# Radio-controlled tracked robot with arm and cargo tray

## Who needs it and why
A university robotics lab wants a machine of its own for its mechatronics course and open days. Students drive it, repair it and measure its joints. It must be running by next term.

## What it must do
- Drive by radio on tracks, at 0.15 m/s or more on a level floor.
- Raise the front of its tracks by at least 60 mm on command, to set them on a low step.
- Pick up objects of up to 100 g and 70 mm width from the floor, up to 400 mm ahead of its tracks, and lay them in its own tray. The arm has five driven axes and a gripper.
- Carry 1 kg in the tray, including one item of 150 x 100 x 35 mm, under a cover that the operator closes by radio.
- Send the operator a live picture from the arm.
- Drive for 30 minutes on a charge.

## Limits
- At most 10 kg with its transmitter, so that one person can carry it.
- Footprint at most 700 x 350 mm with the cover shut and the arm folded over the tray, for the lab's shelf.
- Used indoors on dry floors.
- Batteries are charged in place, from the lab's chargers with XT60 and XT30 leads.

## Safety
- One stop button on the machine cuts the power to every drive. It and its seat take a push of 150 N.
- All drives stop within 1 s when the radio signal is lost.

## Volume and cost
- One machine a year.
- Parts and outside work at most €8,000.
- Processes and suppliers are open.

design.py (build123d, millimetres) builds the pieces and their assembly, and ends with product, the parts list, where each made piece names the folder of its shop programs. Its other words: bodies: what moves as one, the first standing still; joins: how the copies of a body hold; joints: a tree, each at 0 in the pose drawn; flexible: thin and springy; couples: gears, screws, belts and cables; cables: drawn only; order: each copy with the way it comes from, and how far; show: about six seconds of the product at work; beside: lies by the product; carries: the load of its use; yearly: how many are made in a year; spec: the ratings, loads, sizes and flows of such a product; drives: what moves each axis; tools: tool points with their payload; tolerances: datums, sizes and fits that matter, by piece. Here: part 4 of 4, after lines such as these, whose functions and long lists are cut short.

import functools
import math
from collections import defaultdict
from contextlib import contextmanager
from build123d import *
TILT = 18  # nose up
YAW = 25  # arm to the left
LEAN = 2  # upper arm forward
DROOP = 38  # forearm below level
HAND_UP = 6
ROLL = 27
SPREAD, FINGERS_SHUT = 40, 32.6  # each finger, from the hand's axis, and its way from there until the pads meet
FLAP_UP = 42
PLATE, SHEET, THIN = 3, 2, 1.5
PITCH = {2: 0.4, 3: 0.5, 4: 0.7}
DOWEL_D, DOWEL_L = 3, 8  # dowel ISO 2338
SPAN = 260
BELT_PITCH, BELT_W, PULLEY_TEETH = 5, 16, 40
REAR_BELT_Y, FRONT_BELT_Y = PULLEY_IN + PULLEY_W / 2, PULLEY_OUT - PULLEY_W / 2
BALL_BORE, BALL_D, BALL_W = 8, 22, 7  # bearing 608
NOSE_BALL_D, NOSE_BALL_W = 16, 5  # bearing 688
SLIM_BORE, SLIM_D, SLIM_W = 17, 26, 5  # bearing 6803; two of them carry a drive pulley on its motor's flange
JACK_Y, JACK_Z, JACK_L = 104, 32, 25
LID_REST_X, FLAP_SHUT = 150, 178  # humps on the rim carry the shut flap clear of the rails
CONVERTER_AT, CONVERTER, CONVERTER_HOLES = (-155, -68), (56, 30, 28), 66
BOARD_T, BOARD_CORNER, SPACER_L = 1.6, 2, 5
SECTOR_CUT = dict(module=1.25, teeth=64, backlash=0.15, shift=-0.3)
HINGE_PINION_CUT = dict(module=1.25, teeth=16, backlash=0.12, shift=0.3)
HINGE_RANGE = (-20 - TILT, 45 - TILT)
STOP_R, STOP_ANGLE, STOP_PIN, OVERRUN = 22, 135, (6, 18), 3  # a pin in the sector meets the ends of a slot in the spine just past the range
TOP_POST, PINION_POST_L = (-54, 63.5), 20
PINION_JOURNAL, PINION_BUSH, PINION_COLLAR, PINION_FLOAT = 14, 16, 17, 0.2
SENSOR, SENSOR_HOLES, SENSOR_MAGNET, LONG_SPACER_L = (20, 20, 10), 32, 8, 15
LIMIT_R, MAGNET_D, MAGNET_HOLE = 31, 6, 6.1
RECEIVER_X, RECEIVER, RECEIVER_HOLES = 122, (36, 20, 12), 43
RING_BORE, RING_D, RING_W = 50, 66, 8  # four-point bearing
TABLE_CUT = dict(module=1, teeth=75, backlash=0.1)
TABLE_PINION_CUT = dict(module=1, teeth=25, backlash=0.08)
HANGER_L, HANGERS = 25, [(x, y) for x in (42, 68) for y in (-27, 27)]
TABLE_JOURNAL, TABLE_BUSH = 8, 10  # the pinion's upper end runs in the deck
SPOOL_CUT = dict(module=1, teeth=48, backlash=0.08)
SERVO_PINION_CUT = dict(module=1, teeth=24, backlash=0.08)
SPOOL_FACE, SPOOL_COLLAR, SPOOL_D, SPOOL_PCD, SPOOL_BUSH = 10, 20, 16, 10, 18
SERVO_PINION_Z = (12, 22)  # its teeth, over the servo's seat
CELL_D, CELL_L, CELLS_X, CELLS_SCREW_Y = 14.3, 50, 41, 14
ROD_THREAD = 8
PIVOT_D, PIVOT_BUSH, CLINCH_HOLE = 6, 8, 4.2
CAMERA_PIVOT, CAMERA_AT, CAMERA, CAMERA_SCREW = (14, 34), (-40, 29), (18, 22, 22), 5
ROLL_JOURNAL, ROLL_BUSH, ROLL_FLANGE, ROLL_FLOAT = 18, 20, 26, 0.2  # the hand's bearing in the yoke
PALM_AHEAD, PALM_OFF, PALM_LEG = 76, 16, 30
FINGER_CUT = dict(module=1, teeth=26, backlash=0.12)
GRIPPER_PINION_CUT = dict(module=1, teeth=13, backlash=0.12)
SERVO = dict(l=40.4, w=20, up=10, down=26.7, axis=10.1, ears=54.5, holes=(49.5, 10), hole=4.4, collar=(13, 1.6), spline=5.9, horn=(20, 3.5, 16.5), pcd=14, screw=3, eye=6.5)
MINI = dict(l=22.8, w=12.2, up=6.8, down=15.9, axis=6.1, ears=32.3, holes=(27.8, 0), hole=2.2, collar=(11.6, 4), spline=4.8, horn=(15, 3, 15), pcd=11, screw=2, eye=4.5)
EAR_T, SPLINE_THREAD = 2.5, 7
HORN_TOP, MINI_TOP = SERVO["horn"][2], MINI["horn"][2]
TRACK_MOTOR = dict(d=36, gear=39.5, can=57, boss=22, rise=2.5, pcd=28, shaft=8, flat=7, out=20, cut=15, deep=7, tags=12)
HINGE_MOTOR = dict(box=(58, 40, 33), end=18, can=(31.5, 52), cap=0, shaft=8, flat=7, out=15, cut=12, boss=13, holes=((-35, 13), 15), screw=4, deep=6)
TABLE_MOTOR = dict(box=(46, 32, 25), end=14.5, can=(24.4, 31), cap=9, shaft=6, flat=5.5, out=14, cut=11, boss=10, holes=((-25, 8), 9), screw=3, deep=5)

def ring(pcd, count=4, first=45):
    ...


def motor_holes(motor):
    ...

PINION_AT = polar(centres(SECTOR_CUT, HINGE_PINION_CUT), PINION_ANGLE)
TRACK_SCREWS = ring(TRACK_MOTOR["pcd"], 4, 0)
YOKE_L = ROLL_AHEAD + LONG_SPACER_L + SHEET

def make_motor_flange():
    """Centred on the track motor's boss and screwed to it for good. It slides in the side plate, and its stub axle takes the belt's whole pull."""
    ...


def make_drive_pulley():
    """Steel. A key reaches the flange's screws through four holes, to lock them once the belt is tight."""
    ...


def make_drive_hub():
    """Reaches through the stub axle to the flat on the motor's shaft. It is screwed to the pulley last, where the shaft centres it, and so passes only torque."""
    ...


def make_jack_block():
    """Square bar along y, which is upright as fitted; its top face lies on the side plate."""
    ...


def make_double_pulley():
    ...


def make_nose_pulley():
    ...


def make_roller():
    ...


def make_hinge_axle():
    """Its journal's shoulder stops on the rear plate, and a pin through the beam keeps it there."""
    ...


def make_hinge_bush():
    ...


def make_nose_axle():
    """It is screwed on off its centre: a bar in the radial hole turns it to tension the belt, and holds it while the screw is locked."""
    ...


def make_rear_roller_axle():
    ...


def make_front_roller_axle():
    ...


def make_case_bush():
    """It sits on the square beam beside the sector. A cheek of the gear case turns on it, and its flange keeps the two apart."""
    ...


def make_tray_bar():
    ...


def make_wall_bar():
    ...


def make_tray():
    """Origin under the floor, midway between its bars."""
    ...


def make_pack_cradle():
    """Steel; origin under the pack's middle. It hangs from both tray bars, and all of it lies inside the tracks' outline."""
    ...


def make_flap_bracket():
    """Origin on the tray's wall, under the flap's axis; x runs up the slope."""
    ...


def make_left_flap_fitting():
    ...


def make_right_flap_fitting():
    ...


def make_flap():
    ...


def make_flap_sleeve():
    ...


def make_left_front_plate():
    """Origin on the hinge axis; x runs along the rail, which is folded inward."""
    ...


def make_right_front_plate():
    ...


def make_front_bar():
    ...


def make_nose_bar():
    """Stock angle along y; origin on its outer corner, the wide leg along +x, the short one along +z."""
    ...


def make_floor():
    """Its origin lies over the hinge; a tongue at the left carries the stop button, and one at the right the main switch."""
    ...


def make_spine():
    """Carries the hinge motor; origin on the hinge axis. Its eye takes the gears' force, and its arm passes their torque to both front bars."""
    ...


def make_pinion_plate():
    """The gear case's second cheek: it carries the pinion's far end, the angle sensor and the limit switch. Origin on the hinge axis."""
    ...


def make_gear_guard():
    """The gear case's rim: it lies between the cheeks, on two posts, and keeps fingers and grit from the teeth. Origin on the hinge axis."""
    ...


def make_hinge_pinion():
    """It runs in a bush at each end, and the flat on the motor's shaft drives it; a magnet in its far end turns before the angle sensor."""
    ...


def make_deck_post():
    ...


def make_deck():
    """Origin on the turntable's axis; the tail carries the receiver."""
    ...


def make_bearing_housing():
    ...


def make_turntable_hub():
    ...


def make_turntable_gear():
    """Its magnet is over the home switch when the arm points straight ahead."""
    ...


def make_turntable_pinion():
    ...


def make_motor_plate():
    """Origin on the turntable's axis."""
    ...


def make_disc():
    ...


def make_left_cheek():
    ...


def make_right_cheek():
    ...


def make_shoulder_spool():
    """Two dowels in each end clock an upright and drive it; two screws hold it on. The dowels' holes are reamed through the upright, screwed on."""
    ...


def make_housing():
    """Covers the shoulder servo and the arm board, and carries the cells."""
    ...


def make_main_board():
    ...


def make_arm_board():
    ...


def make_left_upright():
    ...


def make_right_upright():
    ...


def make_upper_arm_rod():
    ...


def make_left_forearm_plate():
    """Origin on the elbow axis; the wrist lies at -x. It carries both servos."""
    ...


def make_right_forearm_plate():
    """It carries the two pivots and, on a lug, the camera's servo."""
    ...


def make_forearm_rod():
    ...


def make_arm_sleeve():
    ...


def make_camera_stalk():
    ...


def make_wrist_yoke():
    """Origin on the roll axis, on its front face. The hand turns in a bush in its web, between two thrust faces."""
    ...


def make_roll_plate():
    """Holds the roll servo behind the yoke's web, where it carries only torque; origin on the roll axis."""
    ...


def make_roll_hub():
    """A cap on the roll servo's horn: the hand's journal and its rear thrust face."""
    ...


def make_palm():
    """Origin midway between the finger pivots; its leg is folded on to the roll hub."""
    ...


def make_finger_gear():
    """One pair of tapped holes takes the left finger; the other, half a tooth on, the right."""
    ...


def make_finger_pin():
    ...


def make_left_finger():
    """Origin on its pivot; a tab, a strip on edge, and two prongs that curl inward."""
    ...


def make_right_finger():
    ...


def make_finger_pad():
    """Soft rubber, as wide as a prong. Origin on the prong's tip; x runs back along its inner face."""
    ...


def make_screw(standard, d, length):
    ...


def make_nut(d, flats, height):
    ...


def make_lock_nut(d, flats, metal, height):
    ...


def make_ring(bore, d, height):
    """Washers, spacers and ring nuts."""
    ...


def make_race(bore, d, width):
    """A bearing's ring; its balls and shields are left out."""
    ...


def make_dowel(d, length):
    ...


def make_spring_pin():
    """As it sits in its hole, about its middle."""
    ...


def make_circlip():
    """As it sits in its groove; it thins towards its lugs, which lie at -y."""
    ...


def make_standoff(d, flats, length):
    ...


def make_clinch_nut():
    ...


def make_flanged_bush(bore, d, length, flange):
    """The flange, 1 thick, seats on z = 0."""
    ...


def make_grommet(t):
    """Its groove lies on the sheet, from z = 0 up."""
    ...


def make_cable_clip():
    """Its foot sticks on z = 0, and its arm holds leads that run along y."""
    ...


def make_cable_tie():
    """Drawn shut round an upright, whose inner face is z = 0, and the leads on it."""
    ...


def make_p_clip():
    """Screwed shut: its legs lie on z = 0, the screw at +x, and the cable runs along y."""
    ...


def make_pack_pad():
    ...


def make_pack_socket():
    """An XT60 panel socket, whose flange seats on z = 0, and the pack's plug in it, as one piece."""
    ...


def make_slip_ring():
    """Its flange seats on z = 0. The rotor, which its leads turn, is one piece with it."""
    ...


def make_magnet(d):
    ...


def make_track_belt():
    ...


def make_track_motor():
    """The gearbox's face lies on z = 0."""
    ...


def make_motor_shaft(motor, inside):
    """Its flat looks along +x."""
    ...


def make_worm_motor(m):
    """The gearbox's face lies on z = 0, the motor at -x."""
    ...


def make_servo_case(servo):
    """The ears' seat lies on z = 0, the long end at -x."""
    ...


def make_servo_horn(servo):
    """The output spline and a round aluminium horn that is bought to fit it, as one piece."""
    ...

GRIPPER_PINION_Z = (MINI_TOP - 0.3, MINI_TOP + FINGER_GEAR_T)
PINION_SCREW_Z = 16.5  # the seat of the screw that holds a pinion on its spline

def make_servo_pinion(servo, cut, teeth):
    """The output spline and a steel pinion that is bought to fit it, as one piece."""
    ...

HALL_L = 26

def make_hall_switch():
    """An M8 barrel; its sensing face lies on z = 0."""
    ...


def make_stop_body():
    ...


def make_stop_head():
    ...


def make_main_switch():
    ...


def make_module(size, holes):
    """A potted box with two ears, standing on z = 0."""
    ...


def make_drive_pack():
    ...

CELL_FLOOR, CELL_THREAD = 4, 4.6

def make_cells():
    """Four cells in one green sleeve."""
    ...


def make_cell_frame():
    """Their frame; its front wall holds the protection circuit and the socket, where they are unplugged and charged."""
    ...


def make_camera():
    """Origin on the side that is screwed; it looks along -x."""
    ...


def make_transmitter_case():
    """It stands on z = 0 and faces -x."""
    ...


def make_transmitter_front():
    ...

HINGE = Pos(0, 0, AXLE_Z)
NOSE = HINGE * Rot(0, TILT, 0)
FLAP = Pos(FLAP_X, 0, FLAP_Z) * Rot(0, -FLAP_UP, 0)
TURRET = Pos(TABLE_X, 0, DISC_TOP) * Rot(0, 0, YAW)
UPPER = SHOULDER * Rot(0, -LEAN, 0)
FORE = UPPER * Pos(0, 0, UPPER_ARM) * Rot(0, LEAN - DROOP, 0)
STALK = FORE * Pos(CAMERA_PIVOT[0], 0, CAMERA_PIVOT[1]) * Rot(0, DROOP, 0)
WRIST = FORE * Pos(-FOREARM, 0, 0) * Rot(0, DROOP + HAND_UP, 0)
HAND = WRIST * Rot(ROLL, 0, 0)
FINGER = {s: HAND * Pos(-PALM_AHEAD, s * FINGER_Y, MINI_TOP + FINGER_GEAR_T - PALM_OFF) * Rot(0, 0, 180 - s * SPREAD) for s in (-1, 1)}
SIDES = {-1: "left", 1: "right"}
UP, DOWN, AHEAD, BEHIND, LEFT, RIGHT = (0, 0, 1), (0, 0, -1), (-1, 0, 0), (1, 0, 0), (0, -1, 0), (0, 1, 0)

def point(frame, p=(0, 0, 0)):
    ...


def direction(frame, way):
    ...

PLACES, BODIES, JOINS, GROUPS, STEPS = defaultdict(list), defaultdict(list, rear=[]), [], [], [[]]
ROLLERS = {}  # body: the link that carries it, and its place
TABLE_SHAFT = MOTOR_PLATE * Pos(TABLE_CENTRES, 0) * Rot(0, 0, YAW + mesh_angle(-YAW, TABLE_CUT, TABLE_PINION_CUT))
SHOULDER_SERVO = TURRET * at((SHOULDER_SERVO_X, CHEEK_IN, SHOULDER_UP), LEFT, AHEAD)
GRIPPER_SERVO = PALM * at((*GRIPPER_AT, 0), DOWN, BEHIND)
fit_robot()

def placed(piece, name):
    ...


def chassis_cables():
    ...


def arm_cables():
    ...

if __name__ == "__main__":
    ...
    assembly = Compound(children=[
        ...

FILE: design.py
        *placed(make_case_bush(), "Case bush"),  # Case bush
        *placed(make_tray_bar(), "Tray bar"),  # Tray bar
        *placed(make_wall_bar(), "Wall bar"),  # Wall bar
        *placed(make_tray(), "Tray"),  # Tray
        *placed(make_pack_cradle(), "Pack cradle"),  # Pack cradle
        *placed(make_flap_bracket(), "Flap bracket"),  # Flap bracket
        *placed(make_left_flap_fitting(), "Left flap fitting"),  # Left flap fitting
        *placed(make_right_flap_fitting(), "Right flap fitting"),  # Right flap fitting
        *placed(make_flap(), "Flap"),  # Flap
        *placed(make_flap_sleeve(), "Flap sleeve"),  # Flap sleeve
        *placed(make_motor_flange(), "Motor flange"),  # Motor flange
        *placed(make_drive_pulley(), "Drive pulley"),  # Drive pulley
        *placed(make_drive_hub(), "Drive hub"),  # Drive hub
        *placed(make_jack_block(), "Jack block"),  # Jack block
        *placed(make_double_pulley(), "Double pulley"),  # Double pulley
        *placed(make_nose_pulley(), "Nose pulley"),  # Nose pulley
        *placed(make_roller(), "Roller"),  # Roller
        *placed(make_hinge_axle(), "Hinge axle"),  # Hinge axle
        *placed(make_hinge_bush(), "Hinge bush"),  # Hinge bush
        *placed(make_nose_axle(), "Nose axle"),  # Nose axle
        *placed(make_rear_roller_axle(), "Rear roller axle"),  # Rear roller axle
        *placed(make_front_roller_axle(), "Front roller axle"),  # Front roller axle
        *placed(make_left_front_plate(), "Left front plate"),  # Left front plate
        *placed(make_right_front_plate(), "Right front plate"),  # Right front plate
        *placed(make_front_bar(), "Front bar"),  # Front bar
        *placed(make_nose_bar(), "Nose bar"),  # Nose bar
        *placed(make_floor(), "Floor"),  # Floor
        *placed(make_spine(), "Spine"),  # Spine
        *placed(make_pinion_plate(), "Pinion plate"),  # Pinion plate
        *placed(make_gear_guard(), "Gear guard"),  # Gear guard
        *placed(make_hinge_pinion(), "Hinge pinion"),  # Hinge pinion
        *placed(make_deck_post(), "Deck post"),  # Deck post
        *placed(make_main_board(), "Main board"),  # Main board
        *placed(make_deck(), "Deck"),  # Deck
        *placed(make_bearing_housing(), "Bearing housing"),  # Bearing housing
        *placed(make_turntable_hub(), "Turntable hub"),  # Turntable hub
        *placed(make_turntable_gear(), "Turntable gear"),  # Turntable gear
        *placed(make_turntable_pinion(), "Turntable pinion"),  # Turntable pinion
        *placed(make_motor_plate(), "Motor plate"),  # Motor plate
        *placed(make_disc(), "Disc"),  # Disc
        *placed(make_left_cheek(), "Left cheek"),  # Left cheek
        *placed(make_right_cheek(), "Right cheek"),  # Right cheek
        *placed(make_shoulder_spool(), "Shoulder spool"),  # Shoulder spool
        *placed(make_housing(), "Housing"),  # Housing
        *placed(make_arm_board(), "Arm board"),  # Arm board
        *placed(make_left_upright(), "Left upright"),  # Left upright
        *placed(make_right_upright(), "Right upright"),  # Right upright
        *placed(make_upper_arm_rod(), "Upper arm rod"),  # Upper arm rod
        *placed(make_left_forearm_plate(), "Left forearm plate"),  # Left forearm plate
        *placed(make_right_forearm_plate(), "Right forearm plate"),  # Right forearm plate
        *placed(make_forearm_rod(), "Forearm rod"),  # Forearm rod
        *placed(make_arm_sleeve(), "Arm sleeve"),  # Arm sleeve
        *placed(make_camera_stalk(), "Camera stalk"),  # Camera stalk
        *placed(make_wrist_yoke(), "Wrist yoke"),  # Wrist yoke
        *placed(make_roll_plate(), "Roll plate"),  # Roll plate
        *placed(make_roll_hub(), "Roll hub"),  # Roll hub
        *placed(make_palm(), "Palm"),  # Palm
        *placed(make_finger_gear(), "Finger gear"),  # Finger gear
        *placed(make_finger_pin(), "Finger pin"),  # Finger pin
        *placed(make_right_finger(), "Right finger"),  # Right finger
        *placed(make_left_finger(), "Left finger"),  # Left finger
        *placed(make_finger_pad(), "Finger pad"),  # Finger pad
        *placed(make_track_belt(), "Track belt"),  # Track belt
        *placed(make_track_motor(), "Track motor"),  # Track motor
        *placed(make_motor_shaft(TRACK_MOTOR, TRACK_MOTOR["deep"] - 0.1), "Track motor shaft"),  # Track motor shaft
        *placed(make_worm_motor(HINGE_MOTOR), "Hinge motor"),  # Hinge motor
        *placed(make_motor_shaft(HINGE_MOTOR, HINGE_MOTOR["box"][2] - 2.1), "Hinge motor shaft"),  # Hinge motor shaft
        *placed(make_worm_motor(TABLE_MOTOR), "Turntable motor"),  # Turntable motor
        *placed(make_motor_shaft(TABLE_MOTOR, TABLE_MOTOR["box"][2] - 2.1), "Turntable motor shaft"),  # Turntable motor shaft
        *placed(make_servo_case(SERVO), "Servo"),  # Servo
        *placed(make_servo_horn(SERVO), "Servo horn"),  # Servo horn
        *placed(make_servo_case(SERVO), "Shoulder servo"),  # Shoulder servo
        *placed(make_servo_pinion(SERVO, SERVO_PINION_CUT, SERVO_PINION_Z), "Servo pinion"),  # Servo pinion
        *placed(make_servo_case(MINI), "Mini servo"),  # Mini servo
        *placed(make_servo_horn(MINI), "Mini servo horn"),  # Mini servo horn
        *placed(make_servo_pinion(MINI, GRIPPER_PINION_CUT, GRIPPER_PINION_Z), "Gripper pinion"),  # Gripper pinion
        *placed(make_race(13.1, BALL_D, BALL_W), "Bearing outer ring"),  # Bearing outer ring
        *placed(make_race(BALL_BORE, 12.5, BALL_W), "Bearing inner ring"),  # Bearing inner ring
        *placed(make_race(12.2, NOSE_BALL_D, NOSE_BALL_W), "Nose bearing outer ring"),  # Nose bearing outer ring
        *placed(make_race(BALL_BORE, 10.6, NOSE_BALL_W), "Nose bearing inner ring"),  # Nose bearing inner ring
        *placed(make_race(20.5, SLIM_D, SLIM_W), "Slim bearing outer ring"),  # Slim bearing outer ring
        *placed(make_race(SLIM_BORE, 19.9, SLIM_W), "Slim bearing inner ring"),  # Slim bearing inner ring
        *placed(make_race(58.4, RING_D, RING_W), "Ring bearing outer ring"),  # Ring bearing outer ring
        *placed(make_race(RING_BORE, 57.6, RING_W), "Ring bearing inner ring"),  # Ring bearing inner ring
        *placed(make_flanged_bush(PIVOT_D, PIVOT_BUSH, 4, 12), "Pivot bush"),  # Pivot bush
        *placed(make_flanged_bush(SPOOL_D, SPOOL_BUSH, 12, 24), "Shoulder bush"),  # Shoulder bush
        *placed(make_flanged_bush(PINION_JOURNAL, PINION_BUSH, PLATE + 1, 22), "Pinion bush"),  # Pinion bush
        *placed(make_flanged_bush(TABLE_JOURNAL, TABLE_BUSH, 5.5, 15), "Deck bush"),  # Deck bush
        *placed(make_flanged_bush(ROLL_JOURNAL, ROLL_BUSH, SHEET + 2, ROLL_FLANGE), "Roll bush"),  # Roll bush
        *placed(make_ring(ROLL_BUSH, ROLL_BUSH + 8, 1), "Thrust washer"),  # Thrust washer
        *placed(make_module(SENSOR, SENSOR_HOLES), "Angle sensor"),  # Angle sensor
        *placed(make_magnet(SENSOR_MAGNET), "Sensor magnet"),  # Sensor magnet
        *placed(make_slip_ring(), "Slip ring"),  # Slip ring
        *placed(make_hall_switch(), "Hall switch"),  # Hall switch
        *placed(make_nut(8, 13, 4), "Thin nut M8"),  # Thin nut M8
        *placed(make_grommet(THIN), "Tray grommet"),  # Tray grommet
        *placed(make_cable_clip(), "Cable clip"),  # Cable clip
        *placed(make_cable_tie(), "Cable tie"),  # Cable tie
        *placed(make_p_clip(), "P-clip"),  # P-clip
        *placed(make_pack_pad(), "Pack pad"),  # Pack pad
        *placed(make_pack_socket(), "Pack socket"),  # Pack socket
        *placed(make_magnet(MAGNET_D), "Magnet"),  # Magnet
        *placed(make_stop_body(), "Stop button"),  # Stop button
        *placed(make_stop_head(), "Stop button head"),  # Stop button head
        *placed(make_ring(16, 20, 4), "Stop button nut"),  # Stop button nut
        *placed(make_main_switch(), "Main switch"),  # Main switch
        *placed(make_nut(12, 14, 2.5), "Main switch nut"),  # Main switch nut
        *placed(make_module(CONVERTER, CONVERTER_HOLES), "Converter"),  # Converter
        *placed(make_module(RECEIVER, RECEIVER_HOLES), "Receiver"),  # Receiver
        *placed(make_drive_pack(), "Drive pack"),  # Drive pack
        *placed(make_cells(), "Cells"),  # Cells
        *placed(make_cell_frame(), "Cell frame"),  # Cell frame
        *placed(make_camera(), "Camera"),  # Camera
        *placed(make_transmitter_case(), "Transmitter"),  # Transmitter
        *placed(make_transmitter_front(), "Transmitter front"),  # Transmitter front
        *placed(make_standoff(3, 5.5, HANGER_L), "Standoff M3x25"),  # Standoff M3x25
        *placed(make_standoff(4, 7, PINION_POST_L), "Standoff M4x20"),  # Standoff M4x20
        *placed(make_ring(3.2, 6, SPACER_L), "Spacer"),  # Spacer
        *placed(make_ring(3.2, 6, LONG_SPACER_L), "Long spacer"),  # Long spacer
        *placed(make_spring_pin(), "Spring pin"),  # Spring pin
        *placed(make_circlip(), "Circlip"),  # Circlip
        *placed(make_dowel(DOWEL_D, DOWEL_L), "Dowel"),  # Dowel
        *placed(make_dowel(*STOP_PIN), "Stop pin"),  # Stop pin
        *placed(make_clinch_nut(), "Clinch nut M3"),  # Clinch nut M3
        *placed(make_lock_nut(3, 5.5, 2.4, 4), "Lock nut M3"),  # Lock nut M3
        *placed(make_lock_nut(2, 4, 1.6, 2.2), "Lock nut M2"),  # Lock nut M2
        *placed(make_ring(3.2, 6, 0.5), "Small washer M3"),  # Small washer M3
        *placed(make_ring(3.2, 7, 0.5), "Washer M3"),  # Washer M3
        *placed(make_ring(4.3, 9, 0.8), "Washer M4"),  # Washer M4
        *placed(make_ring(4.3, 12, 1), "Large washer M4"),  # Large washer M4
        *placed(make_screw("ISO7380", 3, 6), "Screw M3x6"),  # Screw M3x6
        *placed(make_screw("ISO7380", 3, 8), "Screw M3x8"),  # Screw M3x8
        *placed(make_screw("ISO7380", 3, 10), "Screw M3x10"),  # Screw M3x10
        *placed(make_screw("ISO7380", 3, 12), "Screw M3x12"),  # Screw M3x12
        *placed(make_screw("ISO7380", 3, 14), "Screw M3x14"),  # Screw M3x14
        *placed(make_screw("ISO7380", 3, 20), "Screw M3x20"),  # Screw M3x20
        *placed(make_screw("ISO7380", 4, 6), "Screw M4x6"),  # Screw M4x6
        *placed(make_screw("ISO7380", 4, 8), "Screw M4x8"),  # Screw M4x8
        *placed(make_screw("ISO7380", 4, 10), "Screw M4x10"),  # Screw M4x10
        *placed(make_screw("ISO7380", 4, 12), "Screw M4x12"),  # Screw M4x12
        *placed(make_screw("ISO7380", 4, 20), "Screw M4x20"),  # Screw M4x20
        *placed(make_screw("ISO4762", 2, 5), "Cap screw M2x5"),  # Cap screw M2x5
        *placed(make_screw("ISO4762", 2, 6), "Cap screw M2x6"),  # Cap screw M2x6
        *placed(make_screw("ISO4762", 2, 8), "Cap screw M2x8"),  # Cap screw M2x8
        *placed(make_screw("ISO4762", 4, 30), "Cap screw M4x30"),  # Cap screw M4x30
        *placed(make_screw("ISO10642", 3, 10), "Sunk screw M3x10"),  # Sunk screw M3x10

        *placed(make_screw("ISO4026", 3, 5), "Set screw M3x5"),  # Set screw M3x5
        *placed(make_screw("ISO4026", 4, JACK_L), "Set screw M4x25"),  # Set screw M4x25
    ])


# ---------------------------------------------------------------- product

def made(name, material, finish="aluminium"):
    return {name: {"folder": name.lower().replace(" ", "_"), "material": material, "finish": finish}}


def bought(name, what, material, finish, grams, threads=()):
    return {name: {"bought": what, "material": material, "finish": finish, "grams": grams, **({"threads": list(threads)} if threads else {})}}


def standard(name, what, finish="stainless steel"):
    return {name: {"bought": what, "finish": finish}}


def thread(d, z0, z1, spots=((0, 0),), pitch=None, male=False):
    return [{"male": male, "d": d, "pitch": pitch or PITCH[d], "from": [round(x, 3), round(y, 3), z0], "to": [round(x, 3), round(y, 3), z1]} for x, y in spots]


def hinge(name, on, moves, frame, axis=RIGHT, limits=None, **more):
    return {"name": name, "type": "hinge", "on": on, "moves": moves, "at": point(frame), "axis": direction(frame, axis), **({"range": list(limits)} if limits else {}), **more}


def drive(joint, by, rated, peak, speed, brake=False):
    return {"joint": joint, "by": by, "rated": rated, "peak": peak, "speed": speed, "brake": brake}


SCREW_STANDARDS = {"Screw": "ISO7380", "Cap screw": "ISO4762", "Sunk screw": "ISO10642", "Set screw": "ISO4026"}
BENT, FLAT, HARD = "aluminium 5052-H32", "aluminium 6061-T6", "aluminium 7075-T6"
BLACK, WHITE, GREY = "black anodised aluminium", "white paint", "#6a6e78 paint"
TRACK_UNIT = "planetary gear motor 36 mm, 100:1, 12 V 2 A, 60 rpm, 3 N m"
HINGE_UNIT = "worm gear motor 58 x 40, self-locking, 12 V 1.2 A, 10 rpm, 3.5 N m"
TABLE_UNIT = "worm gear motor 46 x 32 with Hall encoder, self-locking, 12 V 0.4 A, 20 rpm, 0.7 N m"
SERVO_UNIT = "hobby servo 40 x 20, digital, steel gears, 270 deg, 7.4 V, 3.2 N m"
SHOULDER_UNIT = "hobby servo 40 x 20, brushless, steel gears, 270 deg, 7.4 V, 6.4 N m"
MINI_UNIT = "hobby servo 23 x 12, digital, steel gears, 180 deg, 7.4 V, 0.9 N m"
RING_UNIT = "four-point contact thin section ball bearing 50 x 66 x 8, sealed"
STOP_UNIT = "emergency stop button 16 mm, latching, 2 NC, 3 A"
SWITCH_UNIT = "toggle switch M12, on-off, SPST, 20 A at 12 V DC"
CELLS_UNIT = "lithium-ion pack 2S2P 14500, high-drain, 7.4 V 1.6 Ah, 20 A, with protection circuit and thermistor, XT30 socket and brass M3 inserts"
RADIO_UNIT = "radio transmitter 2.4 GHz, 12 channels, with its cells"

product = {
    "name": "Tracked robot with arm and cargo tray",
    "yearly": 1,
    "pieces": {
        **made("Left rear plate", FLAT),
        **made("Right rear plate", FLAT),
        **made("Hinge beam", FLAT),
        **made("Hinge sector", HARD),
        **made("Case bush", "acetal (POM)", "black plastic"),
        **made("Tray bar", FLAT),
        **made("Wall bar", FLAT),
        **made("Tray", BENT, WHITE),
        **made("Pack cradle", "steel DC01", "dark grey paint"),
        **made("Flap bracket", BENT, GREY),
        **made("Left flap fitting", BENT, GREY),
        **made("Right flap fitting", BENT, GREY),
        **made("Flap", BENT, WHITE),
        **made("Flap sleeve", "stainless steel 303", "stainless steel"),
        **made("Motor flange", "steel C45", "zinc steel"),
        **made("Drive pulley", "steel C45", "zinc steel"),
        **made("Drive hub", "steel C45", "zinc steel"),
        **made("Jack block", FLAT),
        **made("Double pulley", "acetal (POM)", "#c2c2c0 plastic"),
        **made("Nose pulley", "acetal (POM)", "#c2c2c0 plastic"),
        **made("Roller", "acetal (POM)", "black plastic"),
        **made("Hinge axle", "steel C45", "zinc steel"),
        **made("Hinge bush", "phosphor bronze", "bronze"),
        **made("Nose axle", HARD),
        **made("Rear roller axle", FLAT),
        **made("Front roller axle", FLAT),
        **made("Left front plate", BENT),
        **made("Right front plate", BENT),
        **made("Front bar", FLAT),
        **made("Nose bar", "aluminium 6063-T6"),
        **made("Floor", HARD, BLACK),
        **made("Spine", BENT, BLACK),
        **made("Pinion plate", FLAT, BLACK),
        **made("Gear guard", "PA12", "black plastic"),
        **made("Hinge pinion", "steel C45", "zinc steel"),
        **made("Deck post", FLAT, BLACK),
        **made("Main board", "FR4", "black plastic"),
        **made("Deck", FLAT),
        **made("Bearing housing", FLAT),
        **made("Turntable hub", FLAT),
        **made("Turntable gear", FLAT, BLACK),
        **made("Turntable pinion", "brass C360", "brass"),
        **made("Motor plate", FLAT),
        **made("Disc", FLAT),
        **made("Left cheek", BENT, BLACK),
        **made("Right cheek", BENT, BLACK),
        **made("Shoulder spool", HARD, BLACK),
        **made("Housing", "PA12", "black plastic"),
        **made("Arm board", "FR4", "black plastic"),
        **made("Left upright", FLAT),
        **made("Right upright", FLAT),
        **made("Upper arm rod", FLAT),
        **made("Left forearm plate", FLAT),
        **made("Right forearm plate", FLAT),
        **made("Forearm rod", FLAT),
        **made("Arm sleeve", "stainless steel 303", "stainless steel"),
        **made("Camera stalk", FLAT, BLACK),
        **made("Wrist yoke", BENT),
        **made("Roll plate", FLAT),
        **made("Roll hub", HARD),
        **made("Palm", BENT),
        **made("Finger gear", HARD),
        **made("Finger pin", "steel C45", "zinc steel"),
        **made("Right finger", BENT),
        **made("Left finger", BENT),
        **made("Finger pad", "rubber", "grey rubber"),
        **bought("Track belt", "timing belt T5-720, 16 wide, polyurethane, with guide rib and cleats", "rubber", "black rubber", 52),
        **bought("Track motor", TRACK_UNIT, "steel", "steel", 397, thread(3, 0, -TRACK_MOTOR["deep"], TRACK_SCREWS)),
        **bought("Track motor shaft", TRACK_UNIT, "steel", "steel", 11),
        **bought("Hinge motor", HINGE_UNIT, "steel", "dark grey paint", 390, thread(4, 0, -HINGE_MOTOR["deep"], motor_holes(HINGE_MOTOR))),
        **bought("Hinge motor shaft", HINGE_UNIT, "steel", "steel", 18),
        **bought("Turntable motor", TABLE_UNIT, "steel", "dark grey paint", 150, thread(3, 0, -TABLE_MOTOR["deep"], motor_holes(TABLE_MOTOR))),
        **bought("Turntable motor shaft", TABLE_UNIT, "steel", "steel", 8),
        **bought("Servo", SERVO_UNIT, "plastic", "black plastic", 61),
        **bought("Servo horn", SERVO_UNIT, "aluminium", "aluminium", 4, thread(3, HORN_TOP, HORN_TOP - SERVO["horn"][1], ring(SERVO["pcd"])) + thread(3, HORN_TOP, HORN_TOP - SPLINE_THREAD)),
        **bought("Shoulder servo", SHOULDER_UNIT, "aluminium", "black anodised aluminium", 80),
        **bought("Servo pinion", SHOULDER_UNIT, "steel", "steel", 33, thread(3, PINION_SCREW_Z, PINION_SCREW_Z - SPLINE_THREAD)),
        **bought("Mini servo", MINI_UNIT, "plastic", "black plastic", 18),
        **bought("Mini servo horn", MINI_UNIT, "aluminium", "aluminium", 2, thread(2, MINI_TOP, MINI_TOP - MINI["horn"][1], ring(MINI["pcd"])) + thread(2, MINI_TOP, MINI_TOP - SPLINE_THREAD)),
        **bought("Gripper pinion", MINI_UNIT, "steel", "steel", 5, thread(2, PINION_SCREW_Z, PINION_SCREW_Z - SPLINE_THREAD)),
        **standard("Bearing outer ring", "BEARING 608", "steel"),
        **standard("Bearing inner ring", "BEARING 608", "steel"),
        **standard("Nose bearing outer ring", "BEARING 688", "steel"),
        **standard("Nose bearing inner ring", "BEARING 688", "steel"),
        **standard("Slim bearing outer ring", "BEARING 6803", "steel"),
        **standard("Slim bearing inner ring", "BEARING 6803", "steel"),
        **bought("Ring bearing outer ring", RING_UNIT, "steel", "steel", 33),
        **bought("Ring bearing inner ring", RING_UNIT, "steel", "steel", 29),
        **bought("Pivot bush", "flanged plain bush 6 x 8 x 4, flange 12, plastic", "plastic", "dark grey plastic", 0.2),
        **bought("Shoulder bush", "flanged plain bush 16 x 18 x 12, flange 24, plastic", "plastic", "dark grey plastic", 1.2),
        **bought("Pinion bush", "flanged plain bush 14 x 16 x 4, flange 22, plastic", "plastic", "dark grey plastic", 0.5),
        **bought("Deck bush", "flanged plain bush 8 x 10 x 5.5, flange 15, plastic", "plastic", "dark grey plastic", 0.4),
        **bought("Roll bush", "flanged plain bush 18 x 20 x 4, flange 26, plastic", "plastic", "dark grey plastic", 0.7),
        **bought("Thrust washer", "plain thrust washer 20 x 28 x 1, plastic", "plastic", "dark grey plastic", 0.4),
        **bought("Angle sensor", "contactless magnetic angle sensor, 360 deg, 5 V, analogue output, potted", "plastic", "black plastic", 7),
        **bought("Sensor magnet", "neodymium disc magnet 8 x 3, magnetised across its diameter", "steel", "nickel", 1.1),
        **bought("Slip ring", "capsule slip ring 12.4 mm with flange, six ways of 2 A", "plastic", "black plastic", 8),
        **bought("Hall switch", "Hall proximity switch M8 x 1, 5 V, NPN", "brass", "nickel", 9, thread(8, 0, -HALL_L, pitch=1, male=True)),
        **standard("Thin nut M8", "ISO4035 M8x1"),
        **bought("Tray grommet", "open grommet for a 9 mm hole in 1.5 mm sheet, bore 4", "rubber", "black rubber", 0.4),
        **bought("Cable clip", "self-adhesive flat cable clip, channel 10 x 5, nylon", "PA6", "black plastic", 1),
        "Cable tie": {"bought": "cable tie 3.6 x 140, nylon, 180 N", "material": "PA6", "finish": "black plastic", "grams": 0.5, "flexible": True},
        **bought("P-clip", "nylon P-clip 6 mm, 10 wide, M4, black", "PA6", "black plastic", 0.7),
        **bought("Pack pad", "self-adhesive foam pad 40 x 30 x 15", "foam", "black rubber", 2),
        **bought("Pack socket", "XT60 panel socket with its plug, 30 A", "plastic", "black plastic", 10),
        **standard("Magnet", "MAGNET 6x3", "nickel"),
        **bought("Stop button", STOP_UNIT, "plastic", "black plastic", 12, thread(16, 0, -10, pitch=1, male=True)),
        **bought("Stop button head", STOP_UNIT, "plastic", "#a8241c plastic", 4),
        **bought("Stop button nut", "ring nut M16 x 1, plastic", "plastic", "black plastic", 0.6, thread(16, 0, 4, pitch=1)),
        **bought("Main switch", SWITCH_UNIT, "plastic", "black plastic", 28, thread(12, 0, 12, pitch=1, male=True)),
        **bought("Main switch nut", "panel nut M12 x 1, 14 across flats", "brass", "nickel", 1.2, thread(12, 0, 2.5, pitch=1)),
        **bought("Converter", "step-down converter 12 V to 7.4 V, 5 A, potted", "plastic", "black plastic", 70),
        **bought("Receiver", "radio receiver 2.4 GHz, 5 V, serial output, with failsafe", "plastic", "black plastic", 12),
        **bought("Drive pack", "NiMH battery pack 12 V 3 Ah, ten sub-C cells in one layer, with a 20 A thermal cut-out", "plastic", "dark blue plastic", 620),
        **bought("Cells", CELLS_UNIT, "steel", "#7cc43c plastic", 82),
        **bought("Cell frame", CELLS_UNIT, "plastic", "black plastic", 16, thread(3, 0, CELL_THREAD, [(0, s * CELLS_SCREW_Y) for s in SIDES])),
        **bought("Camera", "colour camera with video transmitter, 7.4 V 1.5 W", "plastic", "black plastic", 18, thread(2, 0, 4, [(0, s * CAMERA_SCREW) for s in SIDES])),
        **bought("Transmitter", RADIO_UNIT, "plastic", "black plastic", 280),
        **bought("Transmitter front", RADIO_UNIT, "plastic", "#d9a514 plastic", 40),
        **bought("Standoff M3x25", "aluminium hexagon standoff M3 x 25, tapped at both ends", "aluminium", "aluminium", 1.5, thread(3, 0, ROD_THREAD) + thread(3, HANGER_L, HANGER_L - ROD_THREAD)),
        **bought("Standoff M4x20", "aluminium hexagon standoff M4 x 20, tapped at both ends", "aluminium", "aluminium", 1.8, thread(4, 0, ROD_THREAD) + thread(4, PINION_POST_L, PINION_POST_L - ROD_THREAD)),
        **bought("Spacer", "round spacer M3 x 5, bore 3.2, outside 6, nylon", "PA6", "white plastic", 0.1),
        **bought("Long spacer", "round spacer M3 x 15, bore 3.2, outside 6, aluminium", "aluminium", "aluminium", 0.8),
        "Spring pin": {"bought": "slotted spring pin ISO 8752 3 x 20, heavy duty, 6.32 kN", "material": "spring steel", "finish": "oiled spring steel", "grams": 0.66, "flexible": True},
        "Circlip": {"bought": "shaft circlip DIN 471 17 x 1, groove 16.2 x 1.1", "material": "spring steel", "finish": "blackened spring steel", "grams": 0.833, "flexible": True},
        **standard("Dowel", "ISO2338 3x8", "steel"),
        **standard("Stop pin", "ISO2338 6x18", "steel"),
        **standard("Clinch nut M3", "CLINCH M3"),
        **standard("Lock nut M3", "ISO10511 M3"),
        **standard("Lock nut M2", "ISO10511 M2"),
        **bought("Small washer M3", "small washer ISO7092 M3, 6 x 0.5, stainless steel", "stainless steel", "stainless steel", 0.1),
        **standard("Washer M3", "ISO7089 M3"),
        **standard("Washer M4", "ISO7089 M4"),
        **bought("Large washer M4", "large or penny washer ISO7093 M4, 12 x 1, zinc steel", "steel", "zinc steel", 0.8),
        **{name: {"bought": f"{SCREW_STANDARDS[name.rsplit(' ', 1)[0]]} {name.split()[-1]}", "finish": "stainless steel"} for name in PLACES if name.rsplit(" ", 1)[0] in SCREW_STANDARDS},
    },
    "bodies": dict(BODIES),
    "joins": JOINS,
    "joints": [
        hinge("chassis hinge", "rear", "front", HINGE, limits=HINGE_RANGE),
        hinge("hinge pinion", "front", "hinge pinion", HINGE * Pos(PINION_AT[0], 0, PINION_AT[1])),
        *[hinge(f"{side} track", "rear", f"{side} drive pulley", HINGE * Pos(SPAN, s * REAR_BELT_Y, 0)) for s, side in SIDES.items()],
        *[hinge(f"{side} double pulley", "rear", f"{side} double pulley", HINGE * Pos(0, s * REAR_BELT_Y, 0)) for s, side in SIDES.items()],
        *[hinge(f"{side} nose pulley", "front", f"{side} nose pulley", NOSE * Pos(-SPAN, s * FRONT_BELT_Y, 0)) for s, side in SIDES.items()],
        *[hinge(body, link, body, Pos(*point(place, (0, 0, BELT_W / 2)))) for body, (link, place) in ROLLERS.items()],
        hinge("flap", "rear", "flap", FLAP, limits=(FLAP_UP - FLAP_SHUT, FLAP_UP + 2)),
        hinge("turntable", "front", "turret", TURRET, UP, (-180 - YAW, 180 - YAW)),
        hinge("turntable pinion", "front", "turntable pinion", TABLE_SHAFT, UP),
        hinge("shoulder", "turret", "upper arm", UPPER, limits=(LEAN - 105, LEAN + 15)),
        hinge("shoulder pinion", "turret", "shoulder pinion", SHOULDER_SERVO, DOWN),
        hinge("elbow", "upper arm", "forearm", FORE, limits=(25 - (90 - DROOP + LEAN), 160 - (90 - DROOP + LEAN))),
        hinge("camera tilt", "forearm", "camera", STALK, limits=(-35, 35)),
        hinge("wrist pitch", "forearm", "wrist", WRIST, limits=(-80 - DROOP - HAND_UP, 80 - DROOP - HAND_UP)),
        hinge("wrist roll", "wrist", "hand", WRIST * Pos(-YOKE_L, 0, 0), BEHIND, (-90, 90)),
        hinge("gripper", "hand", "left finger", FINGER[-1], DOWN, (0, FINGERS_SHUT)),
        hinge("right finger", "hand", "right finger", FINGER[1], DOWN),
        hinge("gripper pinion", "hand", "gripper pinion", GRIPPER_SERVO, DOWN),
    ],
    "couples": [
        {"follows": "hinge pinion", "drive": "chassis hinge", "ratio": SECTOR_CUT["teeth"] / HINGE_PINION_CUT["teeth"], "between": ["Hinge pinion-1", "Hinge sector-1"]},
        {"follows": "turntable pinion", "drive": "turntable", "ratio": -TABLE_CUT["teeth"] / TABLE_PINION_CUT["teeth"], "between": ["Turntable pinion-1", "Turntable gear-1"]},
        {"follows": "shoulder pinion", "drive": "shoulder", "ratio": -SPOOL_CUT["teeth"] / SERVO_PINION_CUT["teeth"], "between": ["Servo pinion-1", "Shoulder spool-1"]},
        {"follows": "gripper pinion", "drive": "gripper", "ratio": -FINGER_CUT["teeth"] / GRIPPER_PINION_CUT["teeth"], "between": ["Gripper pinion-1", "Finger gear-1"]},
        {"follows": "right finger", "drive": "gripper", "ratio": -1, "between": ["Finger gear-2", "Finger gear-1"]},
        *[{"follows": f"{side} double pulley", "drive": f"{side} track", "between": [f"Double pulley-{k}", f"Drive pulley-{k}"], "belt": f"Track belt-{2 * k - 1}"}
          for k, side in enumerate(SIDES.values(), 1)],
        *[{"follows": f"{side} nose pulley", "drive": f"{side} double pulley", "between": [f"Nose pulley-{k}", f"Double pulley-{k}"], "belt": f"Track belt-{2 * k}"}
          for k, side in enumerate(SIDES.values(), 1)],
        # The rollers have no teeth: the belts turn them by friction
        *[{"follows": f"{side} roller {n}", "drive": f"{side} track" if n == 1 else f"{side} double pulley",
           "between": [f"Roller-{3 * k - 3 + n}", f"{'Drive' if n == 1 else 'Double'} pulley-{k}"], "belt": f"Track belt-{2 * k - (n == 1)}"}
          for k, side in enumerate(SIDES.values(), 1) for n in (1, 2, 3)],
    ],
    "drives": [  # the gear motors' speeds are those without load
        *[drive(f"{side} track", [f"Track motor-{k}", f"Track motor shaft-{k}"], 3, 3, 360) for k, side in enumerate(SIDES.values(), 1)],
        # These two have no brake: their worms lock themselves
        drive("chassis hinge", ["Hinge motor-1", "Hinge motor shaft-1"], 12.6, 20, 15, brake=True),
        drive("turntable", ["Turntable motor-1", "Turntable motor shaft-1"], 1.9, 3.8, 40, brake=True),
        drive("flap", ["Servo-1", "Servo horn-1"], 1.05, 3.2, 45),
        drive("shoulder", ["Shoulder servo-1", "Servo pinion-1"], 4, 12, 30),
        drive("elbow", ["Servo-2", "Servo horn-2"], 1.05, 3.2, 60),
        drive("wrist pitch", ["Servo-3", "Servo horn-3"], 1.05, 3.2, 90),
        drive("camera tilt", ["Mini servo-1", "Mini servo horn-1"], 0.3, 0.9, 90),
        drive("wrist roll", ["Mini servo-2", "Mini servo horn-2"], 0.3, 0.9, 90),
        drive("gripper", ["Mini servo-3", "Gripper pinion-1"], 0.57, 1.7, 30),
    ],
    "tools": [{"on": "Palm-1", "at": point(HAND, (-PALM_AHEAD - 90, 0, 6)), "payload_kg": 0.1}],
    # Permitted reach. With its nose up it stands on the rear tracks alone, so the controller, which knows the angles of hinge, arm and flap, keeps to these limits:
    #   Nose down, on all four tracks: the arm's whole range. Things are picked up so.
    #   The nose is lifted only with the arm turned 90 degrees or more from straight ahead. With the payload in the hand, the centre of mass then lies
    #   at least 22 behind the hinge axle as the nose leaves the ground and 43 at 18 degrees; 12 and 32 if the flap is shut.
    #   From 18 degrees up the arm may point ahead again, with the flap open and the upper arm 5 degrees forward at most: 27 behind the axle, where it would tip on a slope of 14 degrees.
    #   The nose may be lowered with the arm so.
    "carries": [{"on": ["Tray-1"], "newtons": 10}],
    # Rails
    #   12 V, drive pack with its own cut-out: plug, main switch, 15 A fuse; through a 0.75 A fuse to the controller, and through relay K1 to the motor rail.
    #   5 V, 0.15 A, regulator on the main board: receiver, angle sensor, turntable encoder, limit and home switches.
    #   7.4 V, 5 A, converter on the motor rail: flap servo.
    #   7.4 V, cells on the turret, 20 A, 20 A fuse: through the arm board's relay, 20 A DC, to six servos, its 5 V regulator and the camera; 19.7 A if all stall.
    #   Each of the stop button's two contacts feeds the coil of one relay from the main switch, so either button or switch cuts every drive.
    #   The arm's coil line also enables its pulses, so a stop takes the servos' signals away as well as their supply.
    #   The controller watches both rails, so that its program, which is not part of this design, can fold the arm before the cells run out, and ask for a new start after a stop.
    # Loads, each with its driver or input and its cable
    #   Track motors, 2 A, limited to 2 A: one 6 A H-bridge each; a red and a black wire through the rail's clip and under the tray.
    #   Hinge motor, 1.2 A, limited to 2.4 A: H-bridge; a red and a black wire. Angle sensor and limit switch: inputs; three cores each.
    #   Turntable motor, 0.4 A, limited to 0.8 A, with its encoder: H-bridge and two inputs; six cores. Home switch: input; three cores.
    #   Flap servo, 4 A at stall: pulse output; flat lead through the tray's grommet.
    #   Receiver: serial input; three cores. Stop button: four cores. Converter: four cores, in the one plug of that size.
    #   Arm board: I2C and its relay's coil; five cores to the slip ring, and flat leads of three and of two from it.
    #   Shoulder servo, 7 A at stall, elbow and wrist servos, 4 A, and mini servos, 1.5 A: pulse generator on the arm board; a flat lead each.
    #   Camera, 0.2 A: filtered output of the arm board; a flat lead of two cores. No motor has a brake, and there is no fan.
    "cables": chassis_cables() + arm_cables(),
    "order": GROUPS + STEPS[0],
    "beside": ["Transmitter-1", "Transmitter front-1"],
    "show": [
        {"move": {"chassis hinge": -TILT, "left track": -200, "right track": -200, "turntable": -YAW, "wrist roll": -ROLL, "camera tilt": -15}, "seconds": 0.9},
        {"move": {"shoulder": -29, "elbow": -4, "wrist pitch": -6}, "seconds": 0.7},
        {"move": {"gripper": 21}, "seconds": 0.3},
        {"move": {"shoulder": 0, "elbow": 0, "wrist pitch": -30, "camera tilt": 10}, "seconds": 0.6},
        {"move": {"turntable": 180 - YAW, "shoulder": -15, "elbow": 20, "wrist pitch": -50, "camera tilt": -15}, "seconds": 0.9},
        {"move": {"chassis hinge": 0, "left track": -400, "right track": -400}, "seconds": 0.7},
        {"move": {"shoulder": -47, "elbow": -10, "wrist pitch": -16}, "seconds": 0.5},
        {"move": {"gripper": 5}, "seconds": 0.3},
        {"move": {"shoulder": -10, "elbow": 20, "wrist pitch": 0, "camera tilt": 0}, "seconds": 0.5},
        {"move": {"turntable": 90 - YAW, "shoulder": 0, "elbow": 0, "wrist roll": 0}, "seconds": 0.7},
        {"move": {"flap": FLAP_UP - FLAP_SHUT}, "seconds": 0.7},
    ],
    # Each upright is screwed to its end of the spool, and the two dowel holes are drilled and reamed through both; the ends are marked and stay paired.
    "tolerances": {"together": [["Shoulder spool", f"{side.title()} upright"] for side in SIDES.values()]},
    "spec": {"grams": 7500, "volts": 12, "loads": [{"on": "Stop button-1", "newtons": 150, "way": DOWN}]},
}
